**Kick-off: built-in electric oven, 60 cm**

Kitchen makers who buy our hobs want an oven from the same supplier. We need a fan oven with a drop-down door, built into a kitchen cabinet and wired fixed to 230 V. Plan for 100,000 a year at a works cost of 130 euros.

**Cabinet**
- Niche at least 560 wide, 585 to 600 high and 560 mm deep, in a 600 mm carcass with 18 mm side boards.
- Front 595 x 595 mm, within 2 mm, to line up with the furniture.
- A drawer front may begin 5 mm below the niche's floor.
- The boards may reach 90 °C.
- Two fitters lift it in: 35 kg at most.

**Cooking**
- At least 55 litres, and room for a 370 x 300 mm roasting tin at four heights or more.
- Heat from above and below, grill, hot air and a turning spit; 60 to 220 °C; a clock that can end the cooking.
- At most 3 kW in any setting.
- A shelf draws out 200 mm and stays in the oven. With 8 kg at its front edge it slopes 6° at most.

**Door**
- Opens with 40 N or less at the handle, with 30 mm of room for a gloved hand at the handle's middle.
- Stays where it is left half open, and comes to rest within 3° of level.
- Carries 100 N at its outer edge when open.
- The cook can take off the door, and take out its inner glass, without tools and with the oven built in.

**Standards:** IEC 60335-1 and 60335-2-6.

**Our works:** we press, weld and enamel sheet steel, and mould plastics. Tool money is short, so one tool should serve left and right wherever the shape allows. Line staff screw, clip and hook; they don't adjust.

---

## What the niche leaves for cooking

Heights are from the niche's floor. The body is 550 mm wide and 580 high. The cavity is 460 x 360 x 410 mm, or 67.9 litres, and about 66 once the fan's baffle is in.

The height stacks up like this: cavity floor at 78, roof at 438, wool to 464.8, and a deck at 474, with the controls and the cooling blower above it. Each side has 45 mm between cavity and outer face: 25 of wool, 17.6 of air, and sheet.

| Choice | Alternative | Why it loses |
|---|---|---|
| Controls above the cavity | Controls beside it, in a 115 mm column | 550 - 115 - 2 x 45 leaves 345 mm, or 296 between the runners; the tin needs 300 even when turned |
| 25 mm of wool | 40 mm | Its top would reach 479.8, through the deck |
| Two door panes | Three | Another 2 kg inner pane would bring the lift to 33.1 + 2 = 35.1 kg, over the limit |
| Friction brake on the hinge link | Springs alone | At 45° the springs beat the door's weight by about 1.7 N m, so it would shut |
| Hinges from our own presses | Bought hinge cartridges | Flat blanks and one rivet for six places suit our trade and the cost aim |

## Heat without overloading the circuit

The top, grill, bottom and ring elements take 1000, 1500, 1200 and 2000 W. Ring and bottom together would draw 3200 W, so the selector feeds the ring only with the fan, never with another element. The worst setting is top plus grill: 2500 W, and 64 W for lamp, blower, fan and spit.

The bottom element lies under the cavity floor, which leaves the floor clear to wipe. A folded cover keeps the wool off it. The impeller draws air through the baffle's grille and sends it over the ring and out through round holes in the sloping walls.

## Keeping controls and cabinet cool

The blower runs in every setting, and a 60 °C switch keeps it running afterwards. Air enters through slots in the casing, passes the controls and leaves by a 9 mm high duct mouth and the 6 mm gap between fascia and door. Oven vapour joins it through a tube whose slanted end opens to leeward. A hand-reset limiter on the cavity's back guards against a stuck thermostat.

Enamel insulates, so the bottom element, the fan motor and the spit motor get earth leads of their own.

## A shelf that stays nearly level

The shelf slides between two 5 mm wires set 15 mm apart. Its own wire is 6 mm, which leaves 4 mm of play. Drawn out 232 mm, it still has about 105 mm between the runners: atan(4/105) = 2.2° when empty. Every further millimetre of gap would add about half a degree. Dips in the side wires meet the runners' front ends and stop the shelf; lifted over them, it comes out.

## Balancing a 7.6 kg door

Level, the door's weight makes about 18.6 N m about its pivot. In each upright a flat link, pinned 11 mm behind and 12 mm above the pivot, squeezes a spring from 385 N (shut) to 530 N (open). Two shoes pinch each link with 150 N, set by disc springs, so nobody adjusts anything.

- **First pull:** with friction of 0.3 the brake adds 90 N a link. 2 x (385 + 90) N x 11 mm / 439.5 mm = 24 N at the handle.
- **Level:** springs and brake hold back 14.8 N m. The weight wins and keeps the door on its stop.
- **Shut:** 2 x (385 - 90) N x 11 mm = 6.5 N m, less pin friction. The gasket needs about 5.2.
- **100 N at the edge:** (46.7 + 18.6) N m / (2 x 12 mm) = 2.7 kN a link. The link's section beside its holes is 5.4 x 2.5 mm: 200 MPa, in S355.

The arms hook into receivers behind the front frame, which take the moment back to the sides. Catches flipped by hand prop the springs, and the door then lifts off by 4.5 mm. Two buttons free the top cap; the inner pane then lifts 12 mm out of its rail and comes away.

The handle is bowed. It leaves 35 mm for the hand in the middle, yet needs stand-offs of only about 7 mm near its ends.

## What the main pieces are made of

At 100,000 a year dies pay for themselves. Mass sets the casing's gauge: sides, top and rear cover of 0.8 instead of 0.6 mm would add 1.9 kg, all that the lift has in hand.

| Pieces | Material | Process and what it asks |
|---|---|---|
| Front frame, cavity back, baffle, rack cups | DC01, enamelling grade, 0.8 to 1 mm | Blank, draw, pierce, enamel; round corners |
| Cavity wrapper and roof | DC01, 0.8 mm | Emboss, fold, weld, enamel; 12 mm corner radii |
| Element cover, clips, cavity feet | DC01, 0.5 to 1 mm | Fold in the die, weld, enamel |
| Casing, deck, duct, control plate, motor bracket | Galvanised DX51D, 0.5 to 1 mm | Progressive die, some long folds on the brake |
| Uprights, pane rail, mounting strips | DC01, painted | Stamp and fold |
| Fascia, impeller; door trim | Stainless 430, 0.8 and 0.6 mm | Fold; shallow draw |
| Arms, links, catches, receivers | S355, zinc plated | Stamp; 0.2 mm play on the pins |
| Hinge rivets | 16MnCr5 | Cold head, harden the shoulder, set the soft tenon |
| Hinge springs | Spring steel | Coil; guided by the link |
| Racks, shelf, spit frame | Steel wire | Bend, resistance weld, chrome |
| Brake shoes | PPS-GF40 | Mould; cored |
| Cap, handle posts | PA6-GF30 | Mould, with draft |
| Timer housing; knobs | PC V0; plated PC-ABS | Mould, even walls |
| Handle | 6063-T6 | Extrude, roll, tap, anodise |

**Bought:** glass, heaters, motors, blower, selector, thermostat, limiter, lamps, wool, gasket, spit, disc springs and fasteners.

## Order of assembly

1. Weld the cavity with its frame, cups, cover and feet; enamel it.
2. Fit receivers, heaters, fan, spit motor, baffle and lamp.
3. Wrap in wool; add rear sheet, base, deck and sides.
4. Build the control panel on the bench and fix it with the mounting strips. Push in the thermostat's sensor and wire up.
5. Close rear and top; fit gasket, buffers, racks and shelf.
6. Build the door on the bench, hook it in and stow its catches. Add the knobs and test, then take out racks, shelf and spit frame and pack them loose, with the spit.

## Check against the brief

| Target | Verdict |
|---|---|
| Front 595 x 595 | Met: 595 wide, 115 + 6 + 474 = 595 high |
| Niche | Met on nominal sizes only: 557.8 wide over screw heads, 584.3 high at the upper fascia screws, 530 deep to the cord grip; only 1.1 mm a side and 0.7 in height, so the tolerances have still to be added up. The 9.2 mm cord has 30 mm to turn down in; if that is too tight, the grip must be sunk into the rear cover |
| Drawer 5 mm below | To be tested: the door's edge dips 4.8 mm as it swings, and play may use up the rest; the pivot must then sit higher |
| Boards 90 °C | To be tested |
| 35 kg | Met by sum: complete, the oven has 35.0 kg of pieces and about 0.6 kg of wiring, 0.6 kg too much. So racks, shelf and spit frame (1.6 + 0.6 + 0.3 = 2.5 kg) travel loose in the carton, and the fitting sheet has them put in once the oven is in its niche: 35.6 - 2.5 = 33.1 kg to lift, still to be weighed on the first ovens |
| 55 litres; tin; four heights | Met: about 66 litres; 411 mm between runners, shelf 340 deep; five heights |
| Ways of cooking, clock | Missed: the clock can't end the cooking yet. The timer's circuit has still to be worked out: supply, display, keys, buzzer, and a relay that breaks the oven's whole load, 2564 W / 230 V = 11.1 A. The model doesn't have it, only the bare board and its leads. For the ways of cooking there are ten selector positions, spit drive and cradle; the spit, a bought 6 mm square bar with two forks, lies loose in the carton. It is 490 mm long: 14 in the socket behind the cavity's back, 456 from there to the cradle and 20 beyond |
| 60 to 220 °C | Thermostat covers 50 to 250; oven to be tested |
| 3 kW | Met: 2.6 kW |
| Shelf draws 200 mm | Met: 232 |
| Shelf slope 6° | To be tested; estimate 5.2° if the wire stays elastic, which is in doubt: fully out, the side wires see 78.5 N x 235 mm / (2 x 21.2 mm³) = 435 MPa, less what the grid takes, against 355 for S355. They need harder-drawn or thicker wire |
| Pull of 40 N | To be tested; 24 N by sum, friction assumed |
| Hand room 30 mm | Met: 35 |
| Holds half open | To be tested; about 35° to the high seventies |
| Within 3° of level | To be tested: 90° by the link's stop, about 91.5 with play, before the sheet gives |
| 100 N on the open door | To be tested; the link has 1.8 in hand |
| Door and glass off without tools | Met: catches flipped by hand and a 4.5 mm lift; two buttons and a 12 mm lift |
| IEC standards | To be tested |
| 130 euros | Not costed: parts, labour and tools have still to be summed; own hinges, a common rivet and a plain galvanised casing serve it |
| Shared tools, no adjusting | Met; only sides and receivers are handed |

**Weak spots still open:** the closing moment barely exceeds the gasket's, so measure both on the first doors; if one stays ajar, the gasket must be softer. Three temperatures need measuring at 250 °C: the limiter, which may trip early; the fan motor's winding; and the air at the timer. Whatever runs too hot must be shielded, moved or uprated. Tapping screws hold in thin and enamelled sheet, and the cavity depends on long laser seams: try both on samples before release.

design.py (build123d, millimetres) builds the pieces and their assembly, and ends with product, the parts list, where each made piece names the folder of its shop programs. Part 1 of 3:

FILE: design.py
"""Built-in 60 cm fan oven. The origin lies on the floor, under the middle of the front frame's face;
panels that occur once are drawn about it, all other pieces about their own seat or axis."""
from itertools import pairwise
from math import asin, atan2, cos, degrees, hypot, radians, sin, sqrt

from build123d import *


# Front
WIDTH, BOTTOM, TOP, FRONT = 595, 3, 598, -40
FASCIA_H, FASCIA_D, FASCIA_LIP, DOOR_GAP = 115, 21, 16, 6
FASCIA_BOTTOM, PANEL_Y = TOP - FASCIA_H, FRONT + FASCIA_D
DOOR_TOP = FASCIA_BOTTOM - DOOR_GAP
KNOB_X, KNOB_Z, KNOB_D, KNOB_H = 140, TOP - FASCIA_H / 2, 40, 22
MODE_STEP, HEAT_TURN = 36, 270
TICK_R, TICK_L, TICK_W, TICK_DEPTH = 25.5, 6, 0.8, 0.2
TICKS = [(-KNOB_X, a) for a in range(0, 360, MODE_STEP)] + [(KNOB_X, a) for a in (0, 54, 108, 162, 216, 252, HEAT_TURN)]
PILOT_X, PILOT_Z, PILOT_HOLE = 200, 566, 5.5
TIMER_Z, TIMER_W, TIMER_H = 538, 84, 65
DISPLAY_W, DISPLAY_H, DISPLAY_UP = 72, 25, 15
KEYS = [(x, -16.5) for x in (-30, 0, 30)]
BOARD_W, BOARD_H, BOARD_T, BOARD_IN = 160, 68, 1.6, 11.5
BOARD_HOLES = [(x, y) for x in (-75, 75) for y in (-29, 29)]
BOARD_TABS = {"live": (73, -13), "out": (52, -28.5), "neutral": (66.5, 13)}
TIMER_EAR, TIMER_WALL, BUZZER_AT = 92, 2, (-62, -14)
SPINDLE_D, SPINDLE_FLAT, SPINDLE_L, FLAT_L, CONTROL_SPAN = 6, 4.6, 23, 12, 28  # standard 6 mm appliance spindle

# Casing
SHEET, STOUT, COVER, THIN = 0.8, 1, 0.6, 0.5
SIDE, CASE_BOTTOM, CASE_TOP, CASE_BACK, FLANGE = 275, 3, 580, 505, 20  # for a standard niche of 560 x 585 to 600
INNER = SIDE - COVER
DECK, DECK_BACK, INLET_Z = 474, 440, 530
DECK_TOP = DECK + SHEET
CABINET_Y = FRONT + 23  # the cabinet's face; the open door's lower edge swings back to 1.5 short of it
STRIP_Z, STRIP_H, STRIP_W, STRIP_HOLES = 312, 530, 22, (130, 190, 230)
CABINET_X, CABINET_HOLES = 291, 150  # in the middle of the side boards of a standard 600 carcass
SIDE_BEAD, SIDE_BEAD_H, BASE_BEAD, BEAD_R = (160, 160), 1.5, (160, 20), 8
SIDE_BEADS = [(y, z) for y in (140, 330) for z in (160, 350)]
BASE_BEADS = [(x, y) for x in (-245, 245) for y in (150, 380)]
DUCT_W, DUCT_FRONT, DUCT_LOW, DUCT_HIGH, BLOWER_Y = 200, 4, 9, 36, 330
M4_LOCK, M5_LOCK = 0.9, 1.2  # DIN 127 spring washers, pressed flat
CLEAR, PILOT = 4, 2.6  # holes for 3.5 tapping screws
DRAWN_HOLE, COLLAR = 2.4, 0.7  # for 2.9 tapping screws in the thinnest sheet

# Cavity and what is in it
CAV_W, CAV_H, CAV_D, CAV_R, CAV_Z = 460, 360, 410, 12, 258
WALL, FLOOR, ROOF, BACK = CAV_W / 2, CAV_Z - CAV_H / 2, CAV_Z + CAV_H / 2, CAV_D + STOUT
SEAM_Z, LAP, DRAW_R, WOOL = ROOF - 20, 12, 2.5, 25
BAND, MOUTH = (STOUT, CAV_D - DRAW_R), (CAV_W, CAV_H)
EMBOSS, PANEL = 3, (190, 190)  # a well in the floor, and like panels in roof and walls
BAFFLE_W, BAFFLE_H, BAFFLE_D, BAFFLE_RIM = 300, 266, 28, 16
GRILLE_R, GRILLE_RISE, GRILLE_HOLE, GRILLE_PITCH = 92, 3, 8, 12
OUTLET_D, OUTLET_PITCH, OUTLETS = 20, 27, 7  # in each wall
LEVEL, LEVEL_PITCH, LEVELS, RUNNER_GAP = 105, 67, 5, 15  # the upper runner keeps a drawn shelf nearly level
RACK_WIRE, RUNNER_X, POST_Y, HOOK_Z, HOOK_L, HOOK_OUT = 5, 208, (44, 340), (97, 400), 12, 13.5  # posts and hooks
RACK_Y, GUIDE_WIRE = sum(POST_Y) / 2, 4
CUP_D, CUP_H, CUP_Z = 30, 9.5, (HOOK_Z[0] + 9, HOOK_Z[1] + 1)  # shut the racks' holes off from the wool
SHELF_W, SHELF_D, SHELF_WIRE, GRID_WIRE, GRID_PITCH, GRID_WIRES = 437, 340, 6, 2.5, 25, 17
BAR_W, BAR_H = 6, 4
DIP_Y, DIP_H, DIP_RAMP, DIP_L, SHELF_OUT = 237, 3.5, 5, 21, 232  # dips in the side wires meet the runners' front ends, and pass when lifted
SHELF_Y = CAV_D - BAFFLE_D - GRILLE_RISE - SHELF_WIRE / 2 - SHELF_D
SHELF_Z = LEVEL + LEVEL_PITCH + (RACK_WIRE + SHELF_WIRE) / 2
SPIT_WIRE, CRADLE_X, CRADLE_H, CRADLE_TURN = 5, 66, 42, 39  # the cradle stands square to the spit
SPIT_D = SHELF_D + (SHELF_WIRE - SPIT_WIRE) / 2  # pushed home against the baffle, the cradle lies on the drive's axis
SPIT_Z = LEVEL + 2 * LEVEL_PITCH + (RACK_WIRE + SPIT_WIRE) / 2
TUBE, ELEMENT_OFF, ELEMENT_L, ELEMENT_PLATE, TAIL = 6.5, 15, 360, 1.5, 42
TOP_Z, LOWER_Z, RING_R, RING_UP = ROOF - ELEMENT_OFF, FLOOR - SHEET - ELEMENT_OFF, 95, 112
TOP_LEG, GRILL_LEG, LEG = 45, 15, 15
PAN_X, PAN_Z = 180, LOWER_Z - 5 - THIN  # the cover under the bottom element
IMPELLER_R, IMPELLER_Y, BLADES, BRACKET_Y, MOTOR_SPAN = 75, 398, 6, 432, 48
LAMP_AT, SPIT_AT, SPIT_STEM, SPIT_CAN = (-190, 353), (-195, SPIT_Z + 12), 58, 22  # the spit's motor stands behind the wool
VAPOUR_AT, VAPOUR_D, VAPOUR_CUT = (60, 33), 20, 20  # near the duct's mouth; its slanted end lies in its own lee, where the air draws the vapour out
VAPOUR_L = DECK_TOP + 4.5 - ROOF - SHEET
BULB_X, BULB_Y, BULB_Z, BULB_L, FOOT_X = 195, 220, ROOF - 12, 180, 200
GASKET_W, GASKET_H, GASKET_D, GASKET_SQUEEZE, HOOK_HOLE = CAV_W + 16, CAV_H + 16, 10, 2.5, 3
GASKET_HOOKS = [(x * GASKET_W / 2, 0, CAV_Z + z * (GASKET_H / 2 - 25)) for x in (-1, 1) for z in (-1, 1)]
SWITCH_AT, BLOCK_AT, EARTH_AT, CORD_AT = (165, 260), (215, 405), (250, 360), (245, 488)
LIMITER_AT = (110, CAV_Z + 88)  # on the cavity's back wall, behind the baffle's corner
BACK_WINDOWS = [((0, CAV_Z - 15), (136, 84)), ((SPIT_AT[0] - 28, SPIT_AT[1]), (86, 54)), (LAMP_AT, (42, 42)), (LIMITER_AT, (38, 24)),
                ((0, TOP_Z - 4), (104, 22)), ((0, CAV_Z + RING_UP), (76, 14)), ((0, LOWER_Z + 16), (86, 56))]
SHIELD_Y = BACK + STOUT + WOOL

# Door
GLASS, TRIM_W, TRIM_T, TRIM_D, TRIM_LIP, TRIM_R = 4, 44, 0.6, 6, 4, 12
PANE_Y, PANE_EDGE = FRONT + 2, 3
PANE_TOP = DOOR_TOP - PANE_EDGE
HANDLE_Z, HANDLE_H, HANDLE_T, HANDLE_R, HANDLE_ARC, HANDLE_OUT, HANDLE_X = 450, 30, 12, 850, 32, 41, 214
HANDLE_EDGE, HANDLE_SCREW_L, POST_D = 1.5, 20, 13
INNER_W, INNER_Y, INNER_BOTTOM, PAD, PAD_EDGE, PAD_LAP = 483, GASKET_SQUEEZE - GASKET_D, 55.5, 1.5, 4, 11
CAP_T, CAP_FRONT, CATCH_DOWN, CATCH_W, CATCH_Y = 2, PANE_Y + GLASS + 0.5, 20, 14, -18
BUTTON_W, BUTTON_OUT = 6, 2

# Hinges; pins and heights are given from the pivot, rearward and up
HINGE_X, PIVOT_Y, PIVOT_Z = 258.5, -26, BOTTOM + 7.5
UPRIGHT_W, UPRIGHT_D, UPRIGHT_T, UPRIGHT_FOOT, FOOT_UP, WEB_UP = 26, 31.5, 1.5, 10, 41, 95
GLASS_BACK = PANE_Y + GLASS - PIVOT_Y
BUFFERS = [(s * 262, 0, DECK - 10) for s in (-1, 1)]  # the uprights land on them, in the stiff corners of the front frame
BUFFER_D, BUFFER_H, BUFFER_HOLE = 12, -(PIVOT_Y + GLASS_BACK + UPRIGHT_D), 4
RIVET_D, RIVET_HOLE, RIVET_HEAD, RIVET_H, TENON_D, TENON_HOLE, TENON_HEAD = 7.8, 8, 11, 1.5, 6, 6.1, 8.5
LINK_PIN, STOP_PIN, GUIDE_UP, LINK_W, LINK_T, SIDE_PLAY = (11, 12), (-1, 30), 200, 13.4, 2.5, 0.1
LINK_Y, LINK_Z = PIVOT_Y + LINK_PIN[0], PIVOT_Z + LINK_PIN[1]
ARM_T, ARM_OFF, NOSE, NECK_UP, NECK_H, HOOK_DEPTH = 3, LINK_T / 2 + SIDE_PLAY, 7, 41, 10, 4.5
RECEIVER_T, RECEIVER_X, RECEIVER_Z, RECEIVER_L = 2, INNER - 2, (10, 73), 110
SHOE_W, SHOE_H, DISC_H, DISC_PRESS = 21.4, 16, 0.9, 0.35  # each disc spring presses its shoe on the link with 150 N
SHOE_L = (UPRIGHT_W - LINK_T) / 2 - UPRIGHT_T - DISC_H + DISC_PRESS
SPRING_D, SPRING_WIRE, SPRING_L, SPRING_SEAT = 21, 3.5, 215, GUIDE_UP + SHOE_H / 2
FLIP_T, FLIP_R, FLIP_L = 2, 7.5, 40.5
SLOT_W, SLOT_H, SLOT_X = 9, NECK_H + HOOK_DEPTH + 0.5, HINGE_X + (ARM_T - FLIP_T) / 2
FLIP_REST = (STOUT - LINK_Y, NECK_UP - LINK_PIN[1])  # the stowed catch leans on the slot's sill
FLIP_LEAN = degrees(atan2(*FLIP_REST) - asin(FLIP_R / hypot(*FLIP_REST)))
FLIP_TURN = FLIP_LEAN + degrees(atan2(LINK_PIN[0] + STOP_PIN[1], STOP_PIN[0] - LINK_PIN[1]))

# Where the screws' heads bear
SIDES, CASE_SCREW_Y = (-1, 1), (90, 410)
STRIP_SCREWS = [(s * (SIDE + STOUT), 11, STRIP_Z + z) for s in SIDES for z in (-STRIP_HOLES[2], *STRIP_HOLES)]
CASE_SCREWS = [(s * SIDE, y, z) for s in SIDES for z in (CASE_BOTTOM + 9, DECK + 12) for y in CASE_SCREW_Y]
TOP_SCREWS = [(s * SIDE, y, CASE_TOP - 12) for s in SIDES for y in CASE_SCREW_Y]
REAR_SCREWS = [(s * SIDE, CASE_BACK - 12, z) for s in SIDES for z in (80, 520)]
SHIELD_SCREWS = [(s * SIDE, SHIELD_Y + 12, z) for s in SIDES for z in (80, 420)]
FOOT_SCREWS = [(s * FOOT_X, CAV_D + 15, CASE_BOTTOM) for s in SIDES]
RECEIVER_SCREWS = [(s * (HINGE_X - 18), 0, z) for s in SIDES for z in (20, 56)]
TAIL_SCREWS = [(s * SIDE, RECEIVER_L - 10, z) for s in SIDES for z in (32, 62)]
BAFFLE_SCREWS = [(s * (BAFFLE_W / 2 + 9), CAV_D - SHEET, CAV_Z + z) for s in SIDES for z in (-70, 70)]
HEATER_SCREWS = [(s * x, CAV_D - ELEMENT_PLATE, z) for x, z in ((30, TOP_Z - 9), (32, CAV_Z + RING_UP)) for s in SIDES]
LOWER_SCREWS = [(s * 32, CAV_D, LOWER_Z + 32) for s in SIDES]
BACK_SCREWS = [(s * 55, CAV_D, CAV_Z) for s in SIDES] + [(SPIT_AT[0], CAV_D, SPIT_AT[1] + s * 32) for s in SIDES]
BULB_SCREWS = [(BULB_X + 9, BULB_Y + y, ROOF - 0.5) for y in (30, BULB_L - 30)]
DUCT_SCREWS = [(s * (DUCT_W / 2 + 10), y, DECK_TOP + SHEET) for s in SIDES for y in (50, 290)]
UNIT_SCREWS = [(s * 90, BLOWER_Y + 86, DECK_TOP + 1) for s in SIDES] + [(BLOCK_AT[0] + s * 24, BLOCK_AT[1], DECK_TOP + 2) for s in SIDES]
SWITCH_SCREWS = [(SWITCH_AT[0] + s * 12, SWITCH_AT[1], DECK_TOP + 0.6) for s in SIDES]
LIMITER_SCREWS = [(LIMITER_AT[0] + s * 12, BACK + 0.6, LIMITER_AT[1]) for s in SIDES]
FASCIA_SCREWS = [(s * 240, PANEL_Y + STOUT, z) for s in SIDES for z in (FASCIA_BOTTOM + 10, CASE_TOP + 1)]
TIMER_SCREWS = [(s * TIMER_EAR, PANEL_Y - TIMER_WALL, TIMER_Z) for s in SIDES]
CONTROL_SCREWS = [(k * KNOB_X + s * CONTROL_SPAN / 2, PANEL_Y, KNOB_Z) for k in SIDES for s in SIDES]
MOTOR_SCREWS = [(s * MOTOR_SPAN / 2, BRACKET_Y - STOUT, CAV_Z) for s in SIDES]
ARM_SLOT = (SLOT_W + 2, NECK_UP + SLOT_H + 1)
ARM_SLOTS = [(s * SLOT_X, 0, PIVOT_Z + ARM_SLOT[1] / 2) for s in SIDES]

# Turns that point a piece's z axis
FORWARD, BACKWARD, UP, DOWN = Rot(90, 0, 0), Rot(-90, 0, 0), Rot(0, 0, 0), Rot(180, 0, 0)
OUTWARD = {s: Rot(0, s * 90, 0) for s in SIDES}
ON, UNDER = (Align.CENTER, Align.CENTER, Align.MIN), (Align.CENTER, Align.CENTER, Align.MAX)


def upright_plane(y, z=0):
    """A sketch plane as seen from the front."""
    return Plane((0, y, z), x_dir=(1, 0, 0), z_dir=(0, -1, 0))


def holes(points, turn, d, reach=6):
    with Locations([Pos(p) * turn for p in points]):
        Cylinder(d / 2, 2 * reach, mode=Mode.SUBTRACT)


def folded(axis, points, t, start, end, r=None):
    """Sheet bent along the points, with the metal to their left, from start to end on the axis."""
    r, line = r or t, [Vector(p) for p in points]
    left = [(b - a).normalized().rotate(Axis.Z, 90) for a, b in pairwise(line)]
    other = [p + (m + n) * t / (1 + m.dot(n)) for p, (m, n) in zip(line, pairwise([left[0], *left, left[-1]]))]
    outer = [m.cross(n).Z > 0 for m, n in pairwise(left)]
    plane, way = {"x": (Plane.YZ, Vector(1, 0, 0)), "y": (Plane.XZ, Vector(0, 1, 0)), "z": (Plane.XY, Vector(0, 0, 1))}[axis]
    with BuildPart() as sheet:
        with BuildSketch(Plane(way * start, plane.x_dir, plane.z_dir)) as section:
            Polygon(*line, *other[::-1], align=None)
            for p, q, outside in zip(line[1:], other[1:], outer):
                fillet(section.vertices().sort_by_distance(p)[0], r + t * outside)
                fillet(section.vertices().sort_by_distance(q)[0], r + t * (not outside))
        extrude(amount=end - start, dir=way)
    return sheet.part


def bent(points, d, r):
    """Round wire or tube through the corner points."""
    with BuildPart() as wire:
        with BuildLine() as path:
            FilletPolyline(*points, radius=r)
        with BuildSketch(Plane(points[0], z_dir=Vector(points[1]) - Vector(points[0]))):
            Circle(d / 2)
        sweep(path=path.wire())
    return wire.part


def bead(plane, size, t, h):
    """Presses a flat-topped bead into the sheet whose face lies on the plane."""
    for depth, mode in ((0, Mode.ADD), (-t, Mode.SUBTRACT)):
        with BuildPart() as form:
            with BuildSketch(plane.offset(depth)):
                RectangleRounded(size[0] + 2 * h, size[1] + 2 * h, BEAD_R + h)
            extrude(amount=h, taper=45)
        add(form.part, mode=mode)


def drawn_holes(screws, t=COVER):
    """Collars for the screws that come through the sides into a cover's flanges."""
    with Locations([Pos(x / SIDE * (INNER - t), y, z) * OUTWARD[x / SIDE] for x, y, z in screws]):
        Cylinder((DRAWN_HOLE + t) / 2, COLLAR, align=UNDER)
    holes(screws, OUTWARD[1], DRAWN_HOLE)


def revolved(*profile):
    with BuildPart() as body:
        with BuildSketch(Plane.XZ):
            Polygon(*profile, align=None)
        revolve(axis=Axis.Z)
    return body.part


# ---- Cavity: enamelled steel, seam welded

def frame_form(inset):
    with BuildPart() as form:
        with BuildSketch(upright_plane(inset, (DECK + CASE_BOTTOM) / 2)):
            RectangleRounded(2 * (INNER - inset), DECK - CASE_BOTTOM - 2 * inset, 10 - inset)
        extrude(amount=inset - FLANGE)
        fillet(form.edges().group_by(Axis.Y)[0], DRAW_R + STOUT - inset)
    return form.part


def make_front_frame():
    with BuildPart() as frame:
        add(frame_form(0))
        add(frame_form(STOUT), mode=Mode.SUBTRACT)
        with BuildSketch(upright_plane(0, CAV_Z)):
            RectangleRounded(*MOUTH, CAV_R)
        extrude(amount=-STOUT, mode=Mode.SUBTRACT)
        with Locations(ARM_SLOTS):
            Box(ARM_SLOT[0], 6, ARM_SLOT[1], mode=Mode.SUBTRACT)
        holes(RECEIVER_SCREWS, FORWARD, CLEAR)
        holes(GASKET_HOOKS, FORWARD, HOOK_HOLE)
        holes(BUFFERS, FORWARD, BUFFER_HOLE)
        holes([p for p in STRIP_SCREWS if p[2] < DECK], OUTWARD[1], PILOT)
    return frame.part


def make_cavity_wrapper():
    with BuildPart() as wrapper:
        add(folded("y", [(WALL, SEAM_Z), (WALL, FLOOR), (-WALL, FLOOR), (-WALL, SEAM_Z)], SHEET, *BAND, CAV_R))
        with BuildSketch(Plane.YZ):  # slots for the racks' hooks, whose bends ride on the sills and draw them to the wall; holes for their pegs
            with Locations([(y, HOOK_Z[1] + HOOK_L / 2 - 0.25) for y in POST_Y]):
                RectangleRounded(RACK_WIRE + 1.6, HOOK_L + RACK_WIRE, 1)
            with Locations([(y, HOOK_Z[0]) for y in POST_Y]):
                Circle(RACK_WIRE / 2 + 0.8)
        extrude(amount=CAV_W, both=True, mode=Mode.SUBTRACT)
        bead(Plane((0, RACK_Y, FLOOR - SHEET), (0, 1, 0), (0, 0, -1)), PANEL, SHEET, EMBOSS)
        for s in SIDES:
            bead(Plane((s * WALL, RACK_Y, CAV_Z), (0, 1, 0), (-s, 0, 0)), PANEL, SHEET, EMBOSS)
    return wrapper.part


def make_cavity_roof():
    with BuildPart() as roof:
        add(folded("y", [(-WALL, SEAM_Z), (-WALL, ROOF), (WALL, ROOF), (WALL, SEAM_Z)], SHEET, *BAND, CAV_R))
        holes([(*VAPOUR_AT, ROOF)], UP, 10)  # too small for a finger
        holes(BULB_SCREWS, UP, PILOT)
        bead(Plane((0, RACK_Y, ROOF), (0, 1, 0), (0, 0, -1)), PANEL, SHEET, EMBOSS)
    return roof.part


def back_form(inset):
    grow = SHEET + STOUT - inset
    with BuildPart() as form:
        with BuildSketch(upright_plane(BACK - inset, CAV_Z)):
            RectangleRounded(CAV_W + 2 * grow, CAV_H + 2 * grow, CAV_R + grow)
        extrude(amount=LAP + STOUT - inset)
        fillet(form.edges().group_by(Axis.Y)[-1], DRAW_R + STOUT - inset)
    return form.part


BACK_HOLES = [
    (BAFFLE_SCREWS + HEATER_SCREWS, PILOT), (BACK_SCREWS, CLEAR), (LOWER_SCREWS, 4.5), (LIMITER_SCREWS, 2.4),
    ([(BULB_X, CAV_D, BULB_Z)], 5),  # the thermostat's phial is pushed in here
    ([(s * x, CAV_D, z) for s in SIDES for x, z in ((TOP_LEG, TOP_Z), (GRILL_LEG, TOP_Z), (LEG, CAV_Z + RING_UP))], 10),  # heaters' legs
    ([(0, CAV_D, CAV_Z)], 13), ([(SPIT_AT[0], CAV_D, SPIT_AT[1])], 18),  # shafts
    ([(LAMP_AT[0], CAV_D, LAMP_AT[1])], 35.5)]  # standard oven lamp cut-out


def make_cavity_back():
    with BuildPart() as back:
        add(back_form(0))
        add(back_form(STOUT), mode=Mode.SUBTRACT)
        for points, d in BACK_HOLES:
            holes(points, FORWARD, d)
    return back.part


def make_cavity_foot():
    with BuildPart() as foot:
        add(folded("x", [(0, FLOOR + 25), (0, 0), (25, 0)], STOUT, -20, 20))
        holes([(0, FOOT_SCREWS[0][1] - BACK, 0)], UP, PILOT)
    return foot.part


def make_element_clip():
    drop = ELEMENT_OFF + TUBE / 2
    with BuildPart() as clip:
        add(folded("x", [(22, 0), (6, 0), (6, -drop), (-10, -drop)], SHEET, -10, 10))
    return clip.part


def make_element_cover():  # keeps the wool off the bottom element
    top = FLOOR - SHEET - THIN
    return folded("y", [(-PAN_X - 16, top), (-PAN_X, top), (-PAN_X, PAN_Z), (PAN_X, PAN_Z), (PAN_X, top), (PAN_X + 16, top)], THIN, FLANGE + 1, CAV_D - LAP - 1, 2 * THIN)


def cup_form(grow):
    with BuildPart() as form:
        Cylinder(CUP_D / 2 + grow, CUP_H + grow, align=ON)
        fillet(form.edges().group_by(Axis.Z)[-1], DRAW_R + grow)
    return form.part

def make_rack_cup():
    with BuildPart() as cup:
        add(cup_form(SHEET))
        add(cup_form(0), mode=Mode.SUBTRACT)
    return cup.part


def make_vapour_tube():
    with BuildPart() as tube:
        Cylinder(VAPOUR_D / 2, VAPOUR_L + VAPOUR_D, align=ON)
        Hole(VAPOUR_D / 2 - STOUT)
        split(bisect_by=Plane(Pos(0, 0, VAPOUR_L) * Rot(VAPOUR_CUT, 0, 0)), keep=Keep.BOTTOM)
    return tube.part

def baffle_form(inset):
    """The baffle, filled up to 6 behind the back wall."""
    slant = inset * (sqrt(2) - 1)
    with BuildPart() as form:
        with BuildSketch(Plane.XY.offset(-6)):
            RectangleRounded(BAFFLE_W + 2 * BAFFLE_RIM, BAFFLE_H + 2 * BAFFLE_RIM, 40 + BAFFLE_RIM)
        extrude(amount=6 + SHEET - inset)
        with BuildSketch(Plane.XY.offset(SHEET - inset)):
            RectangleRounded(BAFFLE_W - 2 * slant, BAFFLE_H - 2 * slant, 40 - slant)
        extrude(amount=BAFFLE_D - SHEET, taper=45)
        with Locations((0, 0, BAFFLE_D - inset)):
            Cone(GRILLE_R + GRILLE_RISE - slant, GRILLE_R - slant, GRILLE_RISE, align=ON)
        levels = form.faces().filter_by(Plane.XY).sort_by(Axis.Z)[1:]
        fillet([e for f in levels[1:] for e in f.outer_wire().edges()], DRAW_R + SHEET - inset)
        levels = form.faces().filter_by(Plane.XY).sort_by(Axis.Z)[1:]
        fillet([e for f in levels[:-1] for e in f.inner_wires()[0].edges()], DRAW_R + inset)
    return form.part


def grille_points():
    grid = [Vector((i + j / 2) * GRILLE_PITCH, j * GRILLE_PITCH * sqrt(3) / 2) for i in range(-9, 10) for j in range(-9, 10)]
    return [(p.X, p.Y, BAFFLE_D + GRILLE_RISE) for p in grid if p.length < GRILLE_R - 9]


def outlet_places():
    walls = [Rot(0, 0, 90 * k) * Pos((size - BAFFLE_D) / 2, 0, BAFFLE_D / 2) * Rot(0, 45, 0) for k, size in enumerate((BAFFLE_W, BAFFLE_H) * 2)]
    return [wall * Pos(0, (k - OUTLETS // 2) * OUTLET_PITCH) for wall in walls for k in range(OUTLETS)]


def make_fan_baffle():
    with BuildPart() as baffle:
        add(baffle_form(0))
        add(baffle_form(SHEET), mode=Mode.SUBTRACT)
        with BuildSketch():
            with Locations([p[:2] for p in grille_points()]):
                Circle(GRILLE_HOLE / 2)
            with Locations([(x, z - CAV_Z) for x, _, z in BAFFLE_SCREWS]):
                Circle(CLEAR / 2)
        extrude(amount=2 * BAFFLE_D, mode=Mode.SUBTRACT)
        with Locations(outlet_places()):
            Cylinder(OUTLET_D / 2, 6, mode=Mode.SUBTRACT)
    return baffle.part


def make_impeller():
    arm = folded("x", [(-6, 0), (8, 0), (8, 12)], SHEET, 30, IMPELLER_R)
    with BuildPart() as impeller:
        with BuildSketch():
            Circle(22)
            with PolarLocations(IMPELLER_R / 2, BLADES):
                Rectangle(IMPELLER_R, 11)
        extrude(amount=SHEET)
        with PolarLocations(0, BLADES):
            add(arm)
        with BuildSketch():  # fits the shaft's flat
            Circle(2.55)
            split(bisect_by=Plane.XZ.offset(-1.85))
        extrude(amount=SHEET, mode=Mode.SUBTRACT)
    return impeller.part


def make_motor_bracket():
    with BuildPart() as bracket:
        add(folded("z", [(-66, BACK), (-40, BACK), (-40, BRACKET_Y - STOUT), (40, BRACKET_Y - STOUT), (40, BACK), (66, BACK)], STOUT, CAV_Z - 18, CAV_Z + 18))
        holes(BACK_SCREWS[:2], FORWARD, PILOT)
        holes(MOTOR_SCREWS, FORWARD, 4.5)
        holes([(0, BRACKET_Y, CAV_Z)], FORWARD, 13)
    return bracket.part


# ---- Wirework: the loops' ends are butt welded, and drawn 0.2 apart

RACK_BEND, SHELF_BEND, SPIT_BEND = 6, 8, 6
SET_DOWN = 0.04  # crossing wires sink into each other as they are welded
NEST = RACK_BEND - (RACK_BEND - RACK_WIRE + SET_DOWN) * cos(radians(45))  # each post lies in a bend at the runner's end
CRANK, RUNNER_END = WALL - RUNNER_X - RACK_WIRE / 2 - 0.3, (POST_Y[1] - POST_Y[0]) / 2 + NEST
POST_X = RUNNER_X + CRANK - NEST
POST_PATH = [(HOOK_OUT, 0, HOOK_Z[1] - HOOK_L), (HOOK_OUT, 0, HOOK_Z[1]), (0, 0, HOOK_Z[1]), (0, 0, HOOK_Z[0]), (HOOK_OUT, 0, HOOK_Z[0])]
RUNNER_PATH = [(x, s * y, 0) for s in SIDES for x, y in [(0, RUNNER_END), (CRANK, RUNNER_END), (CRANK, RUNNER_END - 12)][::s]]


def loop_path(d, depth, front=()):
    x = (SHELF_W - d) / 2
    side = [(0, 0), (DIP_Y, 0), (DIP_Y + DIP_RAMP, -DIP_H), (DIP_Y + DIP_L - DIP_RAMP, -DIP_H), (DIP_Y + DIP_L, 0), (depth, 0)]
    return [(x, 99.9, 0), (x, 0, 0), *front, *[(-x, y, z) for y, z in side], *[(x, y, z) for y, z in side[:0:-1]], (x, 100.1, 0)]


CRADLE = [(82, 0), (66, 0), (66, CRADLE_H), (48, CRADLE_H), (40, 6), (26, 6), (18, CRADLE_H), (0, CRADLE_H), (0, 0)]
SHELF_PATH = loop_path(SHELF_WIRE, SHELF_D)
SPIT_PATH = loop_path(SPIT_WIRE, SPIT_D, [(178, 0, 0), *[(CRADLE_X + s * cos(radians(CRADLE_TURN)), s * sin(radians(CRADLE_TURN)), z) for s, z in CRADLE]])


def make_rack_post():
    return bent(POST_PATH, RACK_WIRE, RACK_BEND)


def make_runner():
    return bent(RUNNER_PATH, RACK_WIRE, RACK_BEND)


def make_guide_wire():  # keeps a shelf straight between the posts
    with BuildPart() as wire:
        Cylinder(GUIDE_WIRE / 2, POST_Y[1] - POST_Y[0] - RACK_WIRE + 2 * SET_DOWN)
    return wire.part


def make_shelf_frame():
    return bent(SHELF_PATH, SHELF_WIRE, SHELF_BEND)


def make_spit_frame():
    return bent(SPIT_PATH, SPIT_WIRE, SPIT_BEND)


def make_shelf_bar():
    with BuildPart() as bar:
        Box(BAR_H, BAR_W, SHELF_W - 2 * SHELF_WIRE)
    return bar.part


def make_shelf_wire():
    with BuildPart() as wire:
        Cylinder(GRID_WIRE / 2, SHELF_D + 4)
    return wire.part


# ---- Casing

def make_base():
    with BuildPart() as base:
        add(folded("y", [(-INNER, CASE_BOTTOM + 15), (-INNER, CASE_BOTTOM), (INNER, CASE_BOTTOM), (INNER, CASE_BOTTOM + 15)], SHEET, FLANGE + 1, CASE_BACK - 1))
        for at in BASE_BEADS:  # it stands on these
            bead(Plane((*at, CASE_BOTTOM), (0, 1, 0), (0, 0, -1)), BASE_BEAD, SHEET, CASE_BOTTOM)
        holes(CASE_SCREWS, OUTWARD[1], PILOT)
        holes(FOOT_SCREWS, UP, CLEAR)
    return base.part


def make_side(s):
    with BuildPart() as side:
        with BuildSketch(Plane.YZ.offset(s * INNER)):
            with Locations((CASE_BACK / 2, (CASE_BOTTOM + CASE_TOP) / 2)):
                RectangleRounded(CASE_BACK, CASE_TOP - CASE_BOTTOM, 2)
            with Locations((250, INLET_Z)), GridLocations(24, 1, 12, 1):  # air inlets
                SlotOverall(44, 6, rotation=90, mode=Mode.SUBTRACT)
        extrude(amount=s * COVER)
        for at in SIDE_BEADS:
            bead(Plane((s * INNER, *at), (0, 1, 0), (-s, 0, 0)), SIDE_BEAD, COVER, SIDE_BEAD_H)
        holes(STRIP_SCREWS + CASE_SCREWS + TAIL_SCREWS, OUTWARD[1], CLEAR)
        holes(SHIELD_SCREWS + TOP_SCREWS + REAR_SCREWS, OUTWARD[1], 3.4)
    return side.part


def make_mounting_strip():
    with BuildPart() as strip:
        add(folded("z", [(0, FLANGE - 1), (0, CABINET_Y - STOUT), (STRIP_W, CABINET_Y - STOUT)], STOUT, -STRIP_H / 2, STRIP_H / 2))
        holes([(0, STRIP_SCREWS[0][1], s * z) for s in SIDES for z in STRIP_HOLES], OUTWARD[1], CLEAR)
        holes([(CABINET_X - SIDE, CABINET_Y, s * CABINET_HOLES) for s in SIDES], FORWARD, 4.5)  # for the cabinet's screws
    return strip.part


def make_top_cover():
    with BuildPart() as top:
        add(folded("y", [(INNER, CASE_TOP - FLANGE), (INNER, CASE_TOP), (-INNER, CASE_TOP), (-INNER, CASE_TOP - FLANGE)], COVER, FLANGE + 1, CASE_BACK))
        with Locations((0, (PANEL_Y + 1 + FLANGE + 1) / 2, CASE_TOP)):  # reaches over the control plate's flanges
            Box(2 * INNER - 6, FLANGE - PANEL_Y, COVER, align=UNDER)
        with Locations([p for p in FASCIA_SCREWS if p[2] > KNOB_Z]):  # notches for these screws' heads
            Box(9, 8, 6, mode=Mode.SUBTRACT)
        drawn_holes(TOP_SCREWS)
    return top.part


def make_rear_cover():
    with BuildPart() as rear:
        add(folded("z", [(INNER, CASE_BACK - FLANGE), (INNER, CASE_BACK), (-INNER, CASE_BACK), (-INNER, CASE_BACK - FLANGE)], COVER, CASE_BOTTOM + 16, CASE_TOP - FLANGE - 1))
        for z0, z1 in ((CASE_BOTTOM, CASE_BOTTOM + 16), (CASE_TOP - FLANGE - 1, CASE_TOP - 1)):
            with Locations((0, CASE_BACK - COVER / 2, z0)):
                Box(2 * INNER - 6, COVER, z1 - z0, align=ON)
        with BuildSketch(upright_plane(CASE_BACK)):
            with Locations((0, 150), (0, INLET_Z)), GridLocations(24, 1, 12, 1):  # air inlets
                SlotOverall(44, 6, rotation=90)
        extrude(amount=COVER, mode=Mode.SUBTRACT)
        with BuildSketch(upright_plane(CASE_BACK)), Locations(CORD_AT):  # standard hole for the cord grip
            Circle(15.9 / 2)
            Rectangle(16, 14.3, mode=Mode.INTERSECT)
        extrude(amount=COVER, mode=Mode.SUBTRACT)
        drawn_holes(REAR_SCREWS)
    return rear.part


def make_rear_sheet():
    with BuildPart() as sheet:
        add(folded("z", [(-INNER, SHIELD_Y + FLANGE), (-INNER, SHIELD_Y), (INNER, SHIELD_Y), (INNER, SHIELD_Y + FLANGE)], THIN, CASE_BOTTOM + 17, DECK - 16))
        with BuildSketch(upright_plane(SHIELD_Y)):
            for at, size in BACK_WINDOWS:
                with Locations(at):
                    RectangleRounded(*size, 3)
        extrude(amount=-THIN, mode=Mode.SUBTRACT)
        holes([(BULB_X, SHIELD_Y, BULB_Z)], FORWARD, 8)  # for the capillary's grommet
        drawn_holes(SHIELD_SCREWS, THIN)
    return sheet.part


def make_carrier():
    with BuildPart() as carrier:
        add(folded("y", [(-INNER, DECK + FLANGE), (-INNER, DECK), (INNER, DECK), (INNER, DECK + FLANGE)], SHEET, FLANGE + 1, DECK_BACK - 2))
        add(folded("x", [(DUCT_FRONT + 4, DECK), (DECK_BACK, DECK), (DECK_BACK, DECK - 14)], SHEET, 3 - INNER, INNER - 3))
        for s in SIDES:  # upstands shut the front beside the duct, against fingers and warm air
            add(folded("x", [(DUCT_FRONT, DECK + 14), (DUCT_FRONT, DECK), (FLANGE, DECK)], SHEET, *sorted((s * (DUCT_W / 2 + 5), s * (INNER - 3)))))
        holes(CASE_SCREWS, OUTWARD[1], PILOT)
        holes(DUCT_SCREWS + UNIT_SCREWS, UP, PILOT)
        holes(SWITCH_SCREWS, UP, 2.2)
        holes([(*VAPOUR_AT, DECK)], UP, VAPOUR_D + 1)
    return carrier.part


def make_duct():
    x, length = DUCT_W / 2 + SHEET, BLOWER_Y - 2 - DUCT_FRONT
    slope = Vector(BLOWER_Y - DUCT_FRONT, DUCT_HIGH - DUCT_LOW).get_angle(Vector(1, 0))
    with BuildPart() as duct:
        with Locations(Pos(0, DUCT_FRONT, DECK_TOP + DUCT_LOW) * Rot(slope, 0, 0)):
            add(folded("y", [(x, -2 * DUCT_HIGH), (x, SHEET), (-x, SHEET), (-x, -2 * DUCT_HIGH)], SHEET, 0, length))
        split(bisect_by=Plane.XY.offset(DECK_TOP + 3))
        for s in SIDES:
            add(folded("y", [(s * (x - SHEET), DECK_TOP + 4), (s * (x - SHEET), DECK_TOP), (s * (x + 16), DECK_TOP)][::s], SHEET, DUCT_FRONT + 4, BLOWER_Y - 5))
        holes(DUCT_SCREWS, UP, CLEAR)
    return duct.part


# ---- Control panel

def tick_places():
    return [upright_plane(FRONT, KNOB_Z).location * Pos(x, 0) * Rot(0, 0, 90 - angle) * Pos(TICK_R, 0) for x, angle in TICKS]


def make_fascia():
    x, corner = WIDTH / 2, 2 * SHEET + 0.2
    with BuildPart() as fascia:
        add(folded("x", [(PANEL_Y, TOP - FASCIA_LIP), (PANEL_Y, TOP), (FRONT, TOP), (FRONT, FASCIA_BOTTOM), (PANEL_Y, FASCIA_BOTTOM), (PANEL_Y, FASCIA_BOTTOM + FASCIA_LIP)], SHEET, corner - x, x - corner))
        add(folded("z", [(-x, PANEL_Y), (-x, FRONT), (x, FRONT), (x, PANEL_Y)], SHEET, FASCIA_BOTTOM + corner, TOP - corner))
        with Locations([(u, PANEL_Y - SHEET / 2, z - 4) for u, _, z in FASCIA_SCREWS if z > KNOB_Z]):  # ears keep the upper screws inside the niche
            Box(20, SHEET, FASCIA_LIP, align=ON)
        with BuildSketch(upright_plane(FRONT, TIMER_Z)):
            RectangleRounded(TIMER_W + 0.4, TIMER_H + 0.4, 2.2)
        extrude(amount=-SHEET, mode=Mode.SUBTRACT)
        holes([(s * KNOB_X, FRONT, KNOB_Z) for s in SIDES], FORWARD, 12)
        holes([(PILOT_X, FRONT, PILOT_Z)], FORWARD, PILOT_HOLE)
        holes(FASCIA_SCREWS, FORWARD, PILOT)
        with Locations(tick_places()):
            Box(TICK_L, TICK_W, TICK_DEPTH, align=UNDER, mode=Mode.SUBTRACT)
    return fascia.part


def make_control_plate():
    low = DECK_TOP + DUCT_LOW
    with BuildPart() as plate:
        add(folded("z", [(-INNER, FLANGE - 1), (-INNER, PANEL_Y), (INNER, PANEL_Y), (INNER, FLANGE - 1)], STOUT, low + 3, CASE_TOP - 4))
        add(folded("x", [(PANEL_Y, TOP - 6), (PANEL_Y, low), (DUCT_FRONT - 1, low)], STOUT, 4 - INNER, INNER - 4))
        with BuildSketch(upright_plane(PANEL_Y, TIMER_Z)):  # for the timer's tall parts and tabs
            with Locations((51, 0)):
                RectangleRounded(68, BOARD_H, 3)
            with Locations(BUZZER_AT):  # lets the sound out
                Circle(8)
        extrude(amount=-STOUT, mode=Mode.SUBTRACT)
        holes([(s * KNOB_X, PANEL_Y, KNOB_Z) for s in SIDES] + [(PILOT_X, PANEL_Y, PILOT_Z)], FORWARD, 10)
        holes(CONTROL_SCREWS, FORWARD, 4.3)
        holes(FASCIA_SCREWS, FORWARD, CLEAR)
        holes(TIMER_SCREWS, FORWARD, PILOT)
        holes(STRIP_SCREWS, OUTWARD[1], PILOT)
    return plate.part


def spindle_section(grow=0):
    with BuildSketch() as section:
        Circle(SPINDLE_D / 2 + grow)
        split(bisect_by=Plane.XZ.offset(SPINDLE_D / 2 - SPINDLE_FLAT - grow))
    return section.sketch


def make_knob():
    stem = SPINDLE_L - FLAT_L - STOUT - FASCIA_D - 1
    with BuildPart() as knob:
        with BuildSketch():
            Circle(KNOB_D / 2)
        extrude(amount=KNOB_H, taper=1.5)
        offset(amount=-2, openings=knob.faces().sort_by(Axis.Z)[0])
        fillet(knob.edges().group_by(Axis.Z)[-1], 0.8)
        with BuildSketch(Plane.XY.offset(stem)):
            Circle(4.6)
        extrude(amount=KNOB_H - 2 - stem, taper=-0.6)
        with BuildSketch(Plane.XY.offset(stem)):
            add(spindle_section(-0.03))
        socket = extrude(amount=FLAT_L + 0.5, mode=Mode.SUBTRACT)
        with BuildSketch(Plane.XY.offset(stem + FLAT_L / 2)):  # lead-in; the upper half grips
            add(spindle_section(-0.03))
        extrude(amount=-FLAT_L / 2, taper=-0.7, mode=Mode.SUBTRACT)
        extrude(socket.faces().sort_by(Axis.Z)[-1], amount=KNOB_H - 2.5 - stem - FLAT_L, taper=0.6, mode=Mode.SUBTRACT)
        with BuildSketch(Plane.XY.offset(stem)):  # the slit lets the ring close the stem on the spindle
            Rectangle(12, 1.2)
        extrude(amount=FLAT_L + 6, taper=0.6, mode=Mode.SUBTRACT)
        with Locations((0, 14, KNOB_H)):  # pointer dot
            Cylinder(1, 0.4, align=UNDER, mode=Mode.SUBTRACT)
    return knob.part


def timer_form(inset):
    with BuildPart() as form:
        with BuildSketch(Plane.XY.offset(-FASCIA_D)):
            RectangleRounded(BOARD_W + 8 - 2 * inset, BOARD_H + 8 - 2 * inset, 4 - inset)
        extrude(amount=FASCIA_D - SHEET - inset, taper=1)
    return form.part


def make_timer_housing():
    with BuildPart() as housing:
        add(timer_form(0))
        with BuildSketch(Plane.XY.offset(-FASCIA_D)):  # ears
            SlotCenterToCenter(2 * TIMER_EAR, 14)
        extrude(amount=TIMER_WALL)
        add(timer_form(TIMER_WALL), mode=Mode.SUBTRACT)
        with BuildSketch():  # the face that shows
            RectangleRounded(TIMER_W, TIMER_H, 2)
        extrude(amount=-SHEET)
        with Locations([(x, y, -BOARD_IN) for x, y in BOARD_HOLES]):
            Cone(2.9, 3.1, BOARD_IN - SHEET - TIMER_WALL, align=ON)
            Cylinder(1.2, BOARD_IN - SHEET - TIMER_WALL, align=ON, mode=Mode.SUBTRACT)
        with Locations((0, DISPLAY_UP)):
            Box(DISPLAY_W + 0.2, DISPLAY_H + 0.2, 1, align=UNDER, mode=Mode.SUBTRACT)
            Box(DISPLAY_W - 3, DISPLAY_H - 3, 8, mode=Mode.SUBTRACT)
        holes([(s * TIMER_EAR, 0, -FASCIA_D) for s in SIDES], UP, CLEAR)
    return housing.part


def make_timer_board():
    with BuildPart() as board:
        with BuildSketch():
            RectangleRounded(BOARD_W, BOARD_H, 2)
            with Locations(BOARD_HOLES):
                Circle(1.6, mode=Mode.SUBTRACT)
        extrude(amount=BOARD_T)
    return board.part


# ---- Door

def trim_form(inset):
    height, lip_y = DOOR_TOP - BOTTOM, PANE_Y - TRIM_T - 0.2
    with BuildPart() as form:
        with BuildSketch(upright_plane(FRONT + inset, BOTTOM + height / 2)):
            RectangleRounded(WIDTH - 2 * inset, height - 2 * inset, 3 - inset)
        extrude(amount=inset - TRIM_D)
        fillet(form.edges().group_by(Axis.Y)[0], 3 * TRIM_T - inset)
        for y, grow in ((FRONT, TRIM_LIP), (lip_y, 0)):  # the lip slopes down to the glass
            with BuildSketch(upright_plane(y + inset, BOTTOM + TRIM_W + height / 2)):
                RectangleRounded(WIDTH - 2 * (TRIM_W - grow), height + 2 * grow, TRIM_R + grow)
        loft(ruled=True, mode=Mode.SUBTRACT)
    return form.part

def make_door_trim():
    with BuildPart() as trim:
        add(trim_form(0))
        add(trim_form(TRIM_T), mode=Mode.SUBTRACT)
        with BuildSketch(upright_plane(FRONT)):
            with Locations((0, BOTTOM + TRIM_W)):
                RectangleRounded(WIDTH - 2 * TRIM_W, WIDTH, TRIM_R, align=(Align.CENTER, Align.MIN))
            with Locations((0, PANE_TOP)):
                Rectangle(WIDTH - 2 * (TRIM_W - TRIM_LIP), 10, align=(Align.CENTER, Align.MIN))
        extrude(amount=-TRIM_D, mode=Mode.SUBTRACT)
    return trim.part


def handle_back(x):
    """How far the handle's back stands off the glass."""
    return HANDLE_OUT - HANDLE_R + sqrt((HANDLE_R - HANDLE_T / 2) ** 2 - x ** 2)

HANDLE_HOLE = HANDLE_SCREW_L - GLASS - 2 - M5_LOCK + 2.5  # from the glass to the hole's floor


def make_handle():
    with BuildPart() as handle:
        with BuildSketch(Plane.YZ):
            with Locations((-HANDLE_OUT, 0)):
                RectangleRounded(HANDLE_T, HANDLE_H, HANDLE_EDGE)
        bow = Axis((0, HANDLE_R - HANDLE_OUT, 0), (0, 0, 1))
        revolve(axis=bow, revolution_arc=HANDLE_ARC / 2)
        mirror(about=Plane.YZ)
        holes([(s * HANDLE_X, 0, 0) for s in SIDES], FORWARD, 5, HANDLE_HOLE)  # M5
    return handle.part


def post_bore():
    return revolved((0, 1 - GLASS), (2.65, 1 - GLASS), (2.85, 12), (0, 12))


def make_handle_post():
    with BuildPart() as post:
        with BuildSketch():
            Circle(POST_D / 2)
        extrude(amount=12, taper=0.6)
        Cylinder(3.8, GLASS - 1, align=UNDER)  # keeps the screw off the glass
        with Locations(Pos(-HANDLE_X, 0, HANDLE_OUT - HANDLE_R) * FORWARD):
            Cylinder(HANDLE_R - HANDLE_T / 2, HANDLE_H, mode=Mode.INTERSECT)
        add(post_bore(), mode=Mode.SUBTRACT)
    return post.part


def make_door_upright():  # a top-hat section, whose web covers the spring
    x, top = UPRIGHT_W / 2 - UPRIGHT_T, PANE_TOP - PIVOT_Z
    foot, web = UPRIGHT_W / 2 + UPRIGHT_FOOT, GLASS_BACK + UPRIGHT_D - UPRIGHT_T
    with BuildPart() as upright:
        add(folded("z", [(-foot, GLASS_BACK), (-x, GLASS_BACK), (-x, web), (x, web), (x, GLASS_BACK), (foot, GLASS_BACK)], UPRIGHT_T, -NOSE, top))
        with Locations((0, web - UPRIGHT_T, WEB_UP)):  # open for arm, link and catch
            Box(2 * foot, UPRIGHT_D, top, align=(Align.CENTER, Align.MIN, Align.MAX), mode=Mode.SUBTRACT)
        with Locations((0, GLASS_BACK + 2 * UPRIGHT_T, FOOT_UP)):
            Box(2 * foot, UPRIGHT_D, top, align=(Align.CENTER, Align.MAX, Align.MAX), mode=Mode.SUBTRACT)
        with BuildSketch(Plane.YZ.offset(x), Plane.YZ.offset(-x - UPRIGHT_T)):  # flat ears for pivot and stop
            with Locations((GLASS_BACK + 0.5, -NOSE)):
                RectangleRounded(2 * NOSE, FOOT_UP + NOSE - 3, 2, align=Align.MIN)
        extrude(amount=UPRIGHT_T)
        for s, d in zip(SIDES, (TENON_HOLE, RIVET_HOLE)):
            holes([(s * x, *pin) for pin in ((0, 0), STOP_PIN, (LINK_PIN[0], LINK_PIN[1] + GUIDE_UP))], OUTWARD[1], d)
        with Locations((0, CATCH_Y - PIVOT_Y, top - CATCH_DOWN + 0.1)):  # for the cap's catches and their buttons
            Box(UPRIGHT_W, CATCH_W + 0.4, 7, align=UNDER, mode=Mode.SUBTRACT)
            Box(UPRIGHT_W, BUTTON_W + 1, CATCH_DOWN, align=ON, mode=Mode.SUBTRACT)
    return upright.part


def make_pane_rail():
    x, front, rear, floor = HINGE_X - UPRIGHT_W / 2, INNER_Y - GLASS - PAD - SHEET, INNER_Y + PAD + SHEET, INNER_BOTTOM - PAD_EDGE - SHEET
    with BuildPart() as rail:
        add(folded("x", [(front, floor + 36), (front, floor), (rear, floor), (rear, floor + 11)], SHEET, 3 - x, x - 3))
        add(folded("z", [(x, front - 14), (x, front + SHEET), (-x, front + SHEET), (-x, front - 14)], SHEET, floor + 13, floor + 36))
    return rail.part


def make_pane_pad():
    with BuildPart() as pad:
        with Locations((-PAD_EDGE, 0, -PAD_EDGE)):
            Box(PAD_LAP + PAD_EDGE, GLASS + 2 * PAD, PAD_LAP + PAD_EDGE, align=(Align.MIN, Align.CENTER, Align.MIN))
        fillet(pad.edges().filter_by(Axis.X).group_by(Axis.Z)[0] + pad.edges().filter_by(Axis.Z).group_by(Axis.X)[0], 1)
        Box(PAD_LAP, GLASS, PAD_LAP, align=(Align.MIN, Align.CENTER, Align.MIN), mode=Mode.SUBTRACT)  # takes the pane's corner
    return pad.part


CATCH_X = HINGE_X + UPRIGHT_W / 2 - UPRIGHT_T


def catch_windows():
    """The steel that forms the catches' shoulders comes down through these."""
    with BuildPart() as windows:
        with BuildSketch(Plane.XY.offset(-CATCH_DOWN)):
            with Locations([(s * (CATCH_X + 2.4), CATCH_Y) for s in SIDES]):
                Rectangle(5, CATCH_W + 0.6)
        extrude(amount=CATCH_DOWN + CAP_T, taper=-1)
    return windows.part


def make_door_cap():
    front, rear = CAP_FRONT, INNER_Y + PAD + CAP_T
    with BuildPart() as cap:
        with BuildSketch():
            with Locations((0, (front + rear) / 2)):
                Rectangle(2 * (CATCH_X + UPRIGHT_T), rear - front)
            with Locations((0, front + 10)), GridLocations(38, 1, 12, 1):  # air leaves between the panes
                SlotOverall(30, 6, mode=Mode.SUBTRACT)
        extrude(amount=CAP_T)
        with BuildSketch():  # a stiffening rib, and the groove for the inner pane
            with Locations([(0, y) for y in (front + 2, INNER_Y - GLASS - PAD - 0.9, INNER_Y + PAD + 0.9)]):
                Rectangle(INNER_W, 1.8)
        extrude(amount=-10, taper=0.6)
        with BuildSketch():
            with Locations([(s * (CATCH_X - 0.4), CATCH_Y) for s in SIDES]):
                Rectangle(3.4, CATCH_W + 0.4)
        extrude(amount=-CATCH_DOWN - 5, taper=0.6)
        chamfer([e for e in cap.edges().filter_by(Axis.Y).group_by(Axis.Z)[0] if abs(e.center().X) > CATCH_X + 0.5], 1.5)
        with BuildSketch(Plane.XY.offset(1 - CATCH_DOWN)):  # buttons, proud of the uprights
            with Locations([(s * (CATCH_X + (UPRIGHT_T + BUTTON_OUT - 1) / 2), CATCH_Y) for s in SIDES]):
                Rectangle(UPRIGHT_T + BUTTON_OUT + 1, BUTTON_W)
        extrude(amount=-6, taper=0.6)
        add(catch_windows(), mode=Mode.SUBTRACT)
    return cap.part


def make_hinge_arm():  # hooks over the sill of its receiver's slot, and bears on the receiver's face with its heel
    face = STOUT - PIVOT_Y
    hook, tip, top = face + RECEIVER_T, NECK_UP - HOOK_DEPTH, NECK_UP + NECK_H
    with BuildPart() as arm:
        with BuildSketch() as plate:
            with BuildLine():
                Polyline((0, -NOSE), (face, 1), (face, 9), (face - 2.5, 14), (face - 2.5, NECK_UP), (hook, NECK_UP), (hook, tip), (hook + 8, tip), (hook + 8, top), (face - 7, top), (-NOSE, 6), (-NOSE, 0))
                CenterArc((0, 0), NOSE, 180, 90)
            make_face()
            fillet([v for v in plate.vertices() if v.Y > 0.5 and (v.X, v.Y) != (hook, NECK_UP)], ARM_T / 2)
        extrude(amount=ARM_T)
        holes([(0, 0)], UP, RIVET_HOLE)
        holes([LINK_PIN], UP, TENON_HOLE)
    return arm.part


def make_hinge_link():
    end = GUIDE_UP + sum(LINK_PIN) - (RIVET_HOLE - RIVET_D) / 2  # the slot's end stops the door at 90 degrees
    with BuildPart() as link:
        with BuildSketch():
            SlotCenterPoint((0, (SPRING_SEAT + SPRING_L - 2) / 2), (0, -2), LINK_W)
            with Locations((0, SPRING_SEAT + SPRING_L + 4)):  # the head that the spring presses on
                RectangleRounded(SPRING_D - 1, 8, 1.5)
            Circle(RIVET_HOLE / 2, mode=Mode.SUBTRACT)
            SlotCenterPoint((0, (GUIDE_UP - 2 + end) / 2), (0, end), RIVET_HOLE, mode=Mode.SUBTRACT)
        extrude(amount=LINK_T / 2, both=True)
    return link.part


def make_hinge_catch():  # flipped on to the stop rivet, it props the spring from 75 degrees on, so that the door lifts off
    seat = RIVET_HOLE / 2
    with BuildPart() as catch:
        with BuildSketch():
            Circle(FLIP_R)
            with Locations((0.5 - seat, 0)):
                RectangleRounded(FLIP_R + seat - 0.5, FLIP_L - seat + 1.5, 0.5, align=Align.MIN)
            with Locations((seat, 0)):  # the finger that lies on the rivet
                RectangleRounded(FLIP_R - seat, FLIP_L + 4.5, 1, align=Align.MIN)
            with Locations((0, FLIP_L - seat)):
                Rectangle(FLIP_R, seat, align=Align.MIN)
            with Locations((0, 0), (0, FLIP_L)):
                Circle(seat, mode=Mode.SUBTRACT)
        extrude(amount=FLIP_T / 2, both=True)
    return catch.part


def shoe_bore():
    return revolved((0, 0), (RIVET_HOLE / 2 + 0.1, 0), (RIVET_HOLE / 2, SHOE_L), (0, SHOE_L))


def make_brake_shoe():  # rubs on the link and seats the spring; the upright's web keeps it from turning
    with BuildPart() as shoe:
        with BuildSketch():
            RectangleRounded(SHOE_W, SHOE_H, 1)
        extrude(amount=SHOE_L, taper=0.6)
        with BuildSketch(Plane.XY.offset(SHOE_L)) as pockets:
            Rectangle(SHOE_W - 4, SHOE_H - 4)
            Circle(RIVET_HOLE / 2 + 2.2, mode=Mode.SUBTRACT)
            fillet(pockets.vertices(), 0.6)
        extrude(amount=2.5 - SHOE_L, taper=0.6, mode=Mode.SUBTRACT)
        add(shoe_bore(), mode=Mode.SUBTRACT)
    return shoe.part


# Shoulder rivets: the length of the shoulder, and the sheet that the tenon is set over
CROSS_RIVET, LINK_RIVET = (UPRIGHT_W - UPRIGHT_T, UPRIGHT_T), (FLIP_T + LINK_T + 3 * SIDE_PLAY, ARM_T)


def make_shoulder_rivet(shoulder, sheet, is_set=True):
    tail = RIVET_H if is_set else RIVET_H * (TENON_HEAD / TENON_D) ** 2
    with BuildPart() as rivet:
        Cylinder(RIVET_HEAD / 2, RIVET_H, align=ON)
        Cylinder(RIVET_D / 2, shoulder, align=UNDER)
        Cylinder(TENON_D / 2, shoulder + sheet + tail, align=UNDER)
        if is_set:
            with Locations((0, 0, -shoulder - sheet)):
                Cylinder(TENON_HEAD / 2, RIVET_H, align=UNDER)
    return rivet.part


def make_pivot_rivet():
    return make_shoulder_rivet(*CROSS_RIVET)


def make_link_rivet():
    return make_shoulder_rivet(*LINK_RIVET)


def make_hinge_spring():
    with BuildPart() as spring:
        Cylinder(SPRING_D / 2, SPRING_L, align=ON)
        Hole(SPRING_D / 2 - SPRING_WIRE)
    return spring.part


def make_receiver(s):  # carries the door's moment from the front frame back to the side
    path = [(HINGE_X - 26, STOUT), (RECEIVER_X, STOUT), (RECEIVER_X, FLANGE + 4), (INNER, FLANGE + 12), (INNER, RECEIVER_L)]
    with BuildPart() as receiver:
        add(folded("z", [(s * u, v) for u, v in path][::s], RECEIVER_T, *RECEIVER_Z, 1.5 * RECEIVER_T))
        with Locations((s * INNER, FLANGE - 4, CASE_BOTTOM + 16)):  # clears the base's flange
            Box(20, RECEIVER_L, 20, align=(Align.CENTER, Align.MIN, Align.MAX), mode=Mode.SUBTRACT)
        with Locations((s * SLOT_X, STOUT, PIVOT_Z + NECK_UP)):
            Box(SLOT_W, 6, SLOT_H, align=ON, mode=Mode.SUBTRACT)
        holes(RECEIVER_SCREWS, FORWARD, 2.8)
        holes(TAIL_SCREWS, OUTWARD[1], 2.8)
    return receiver.part
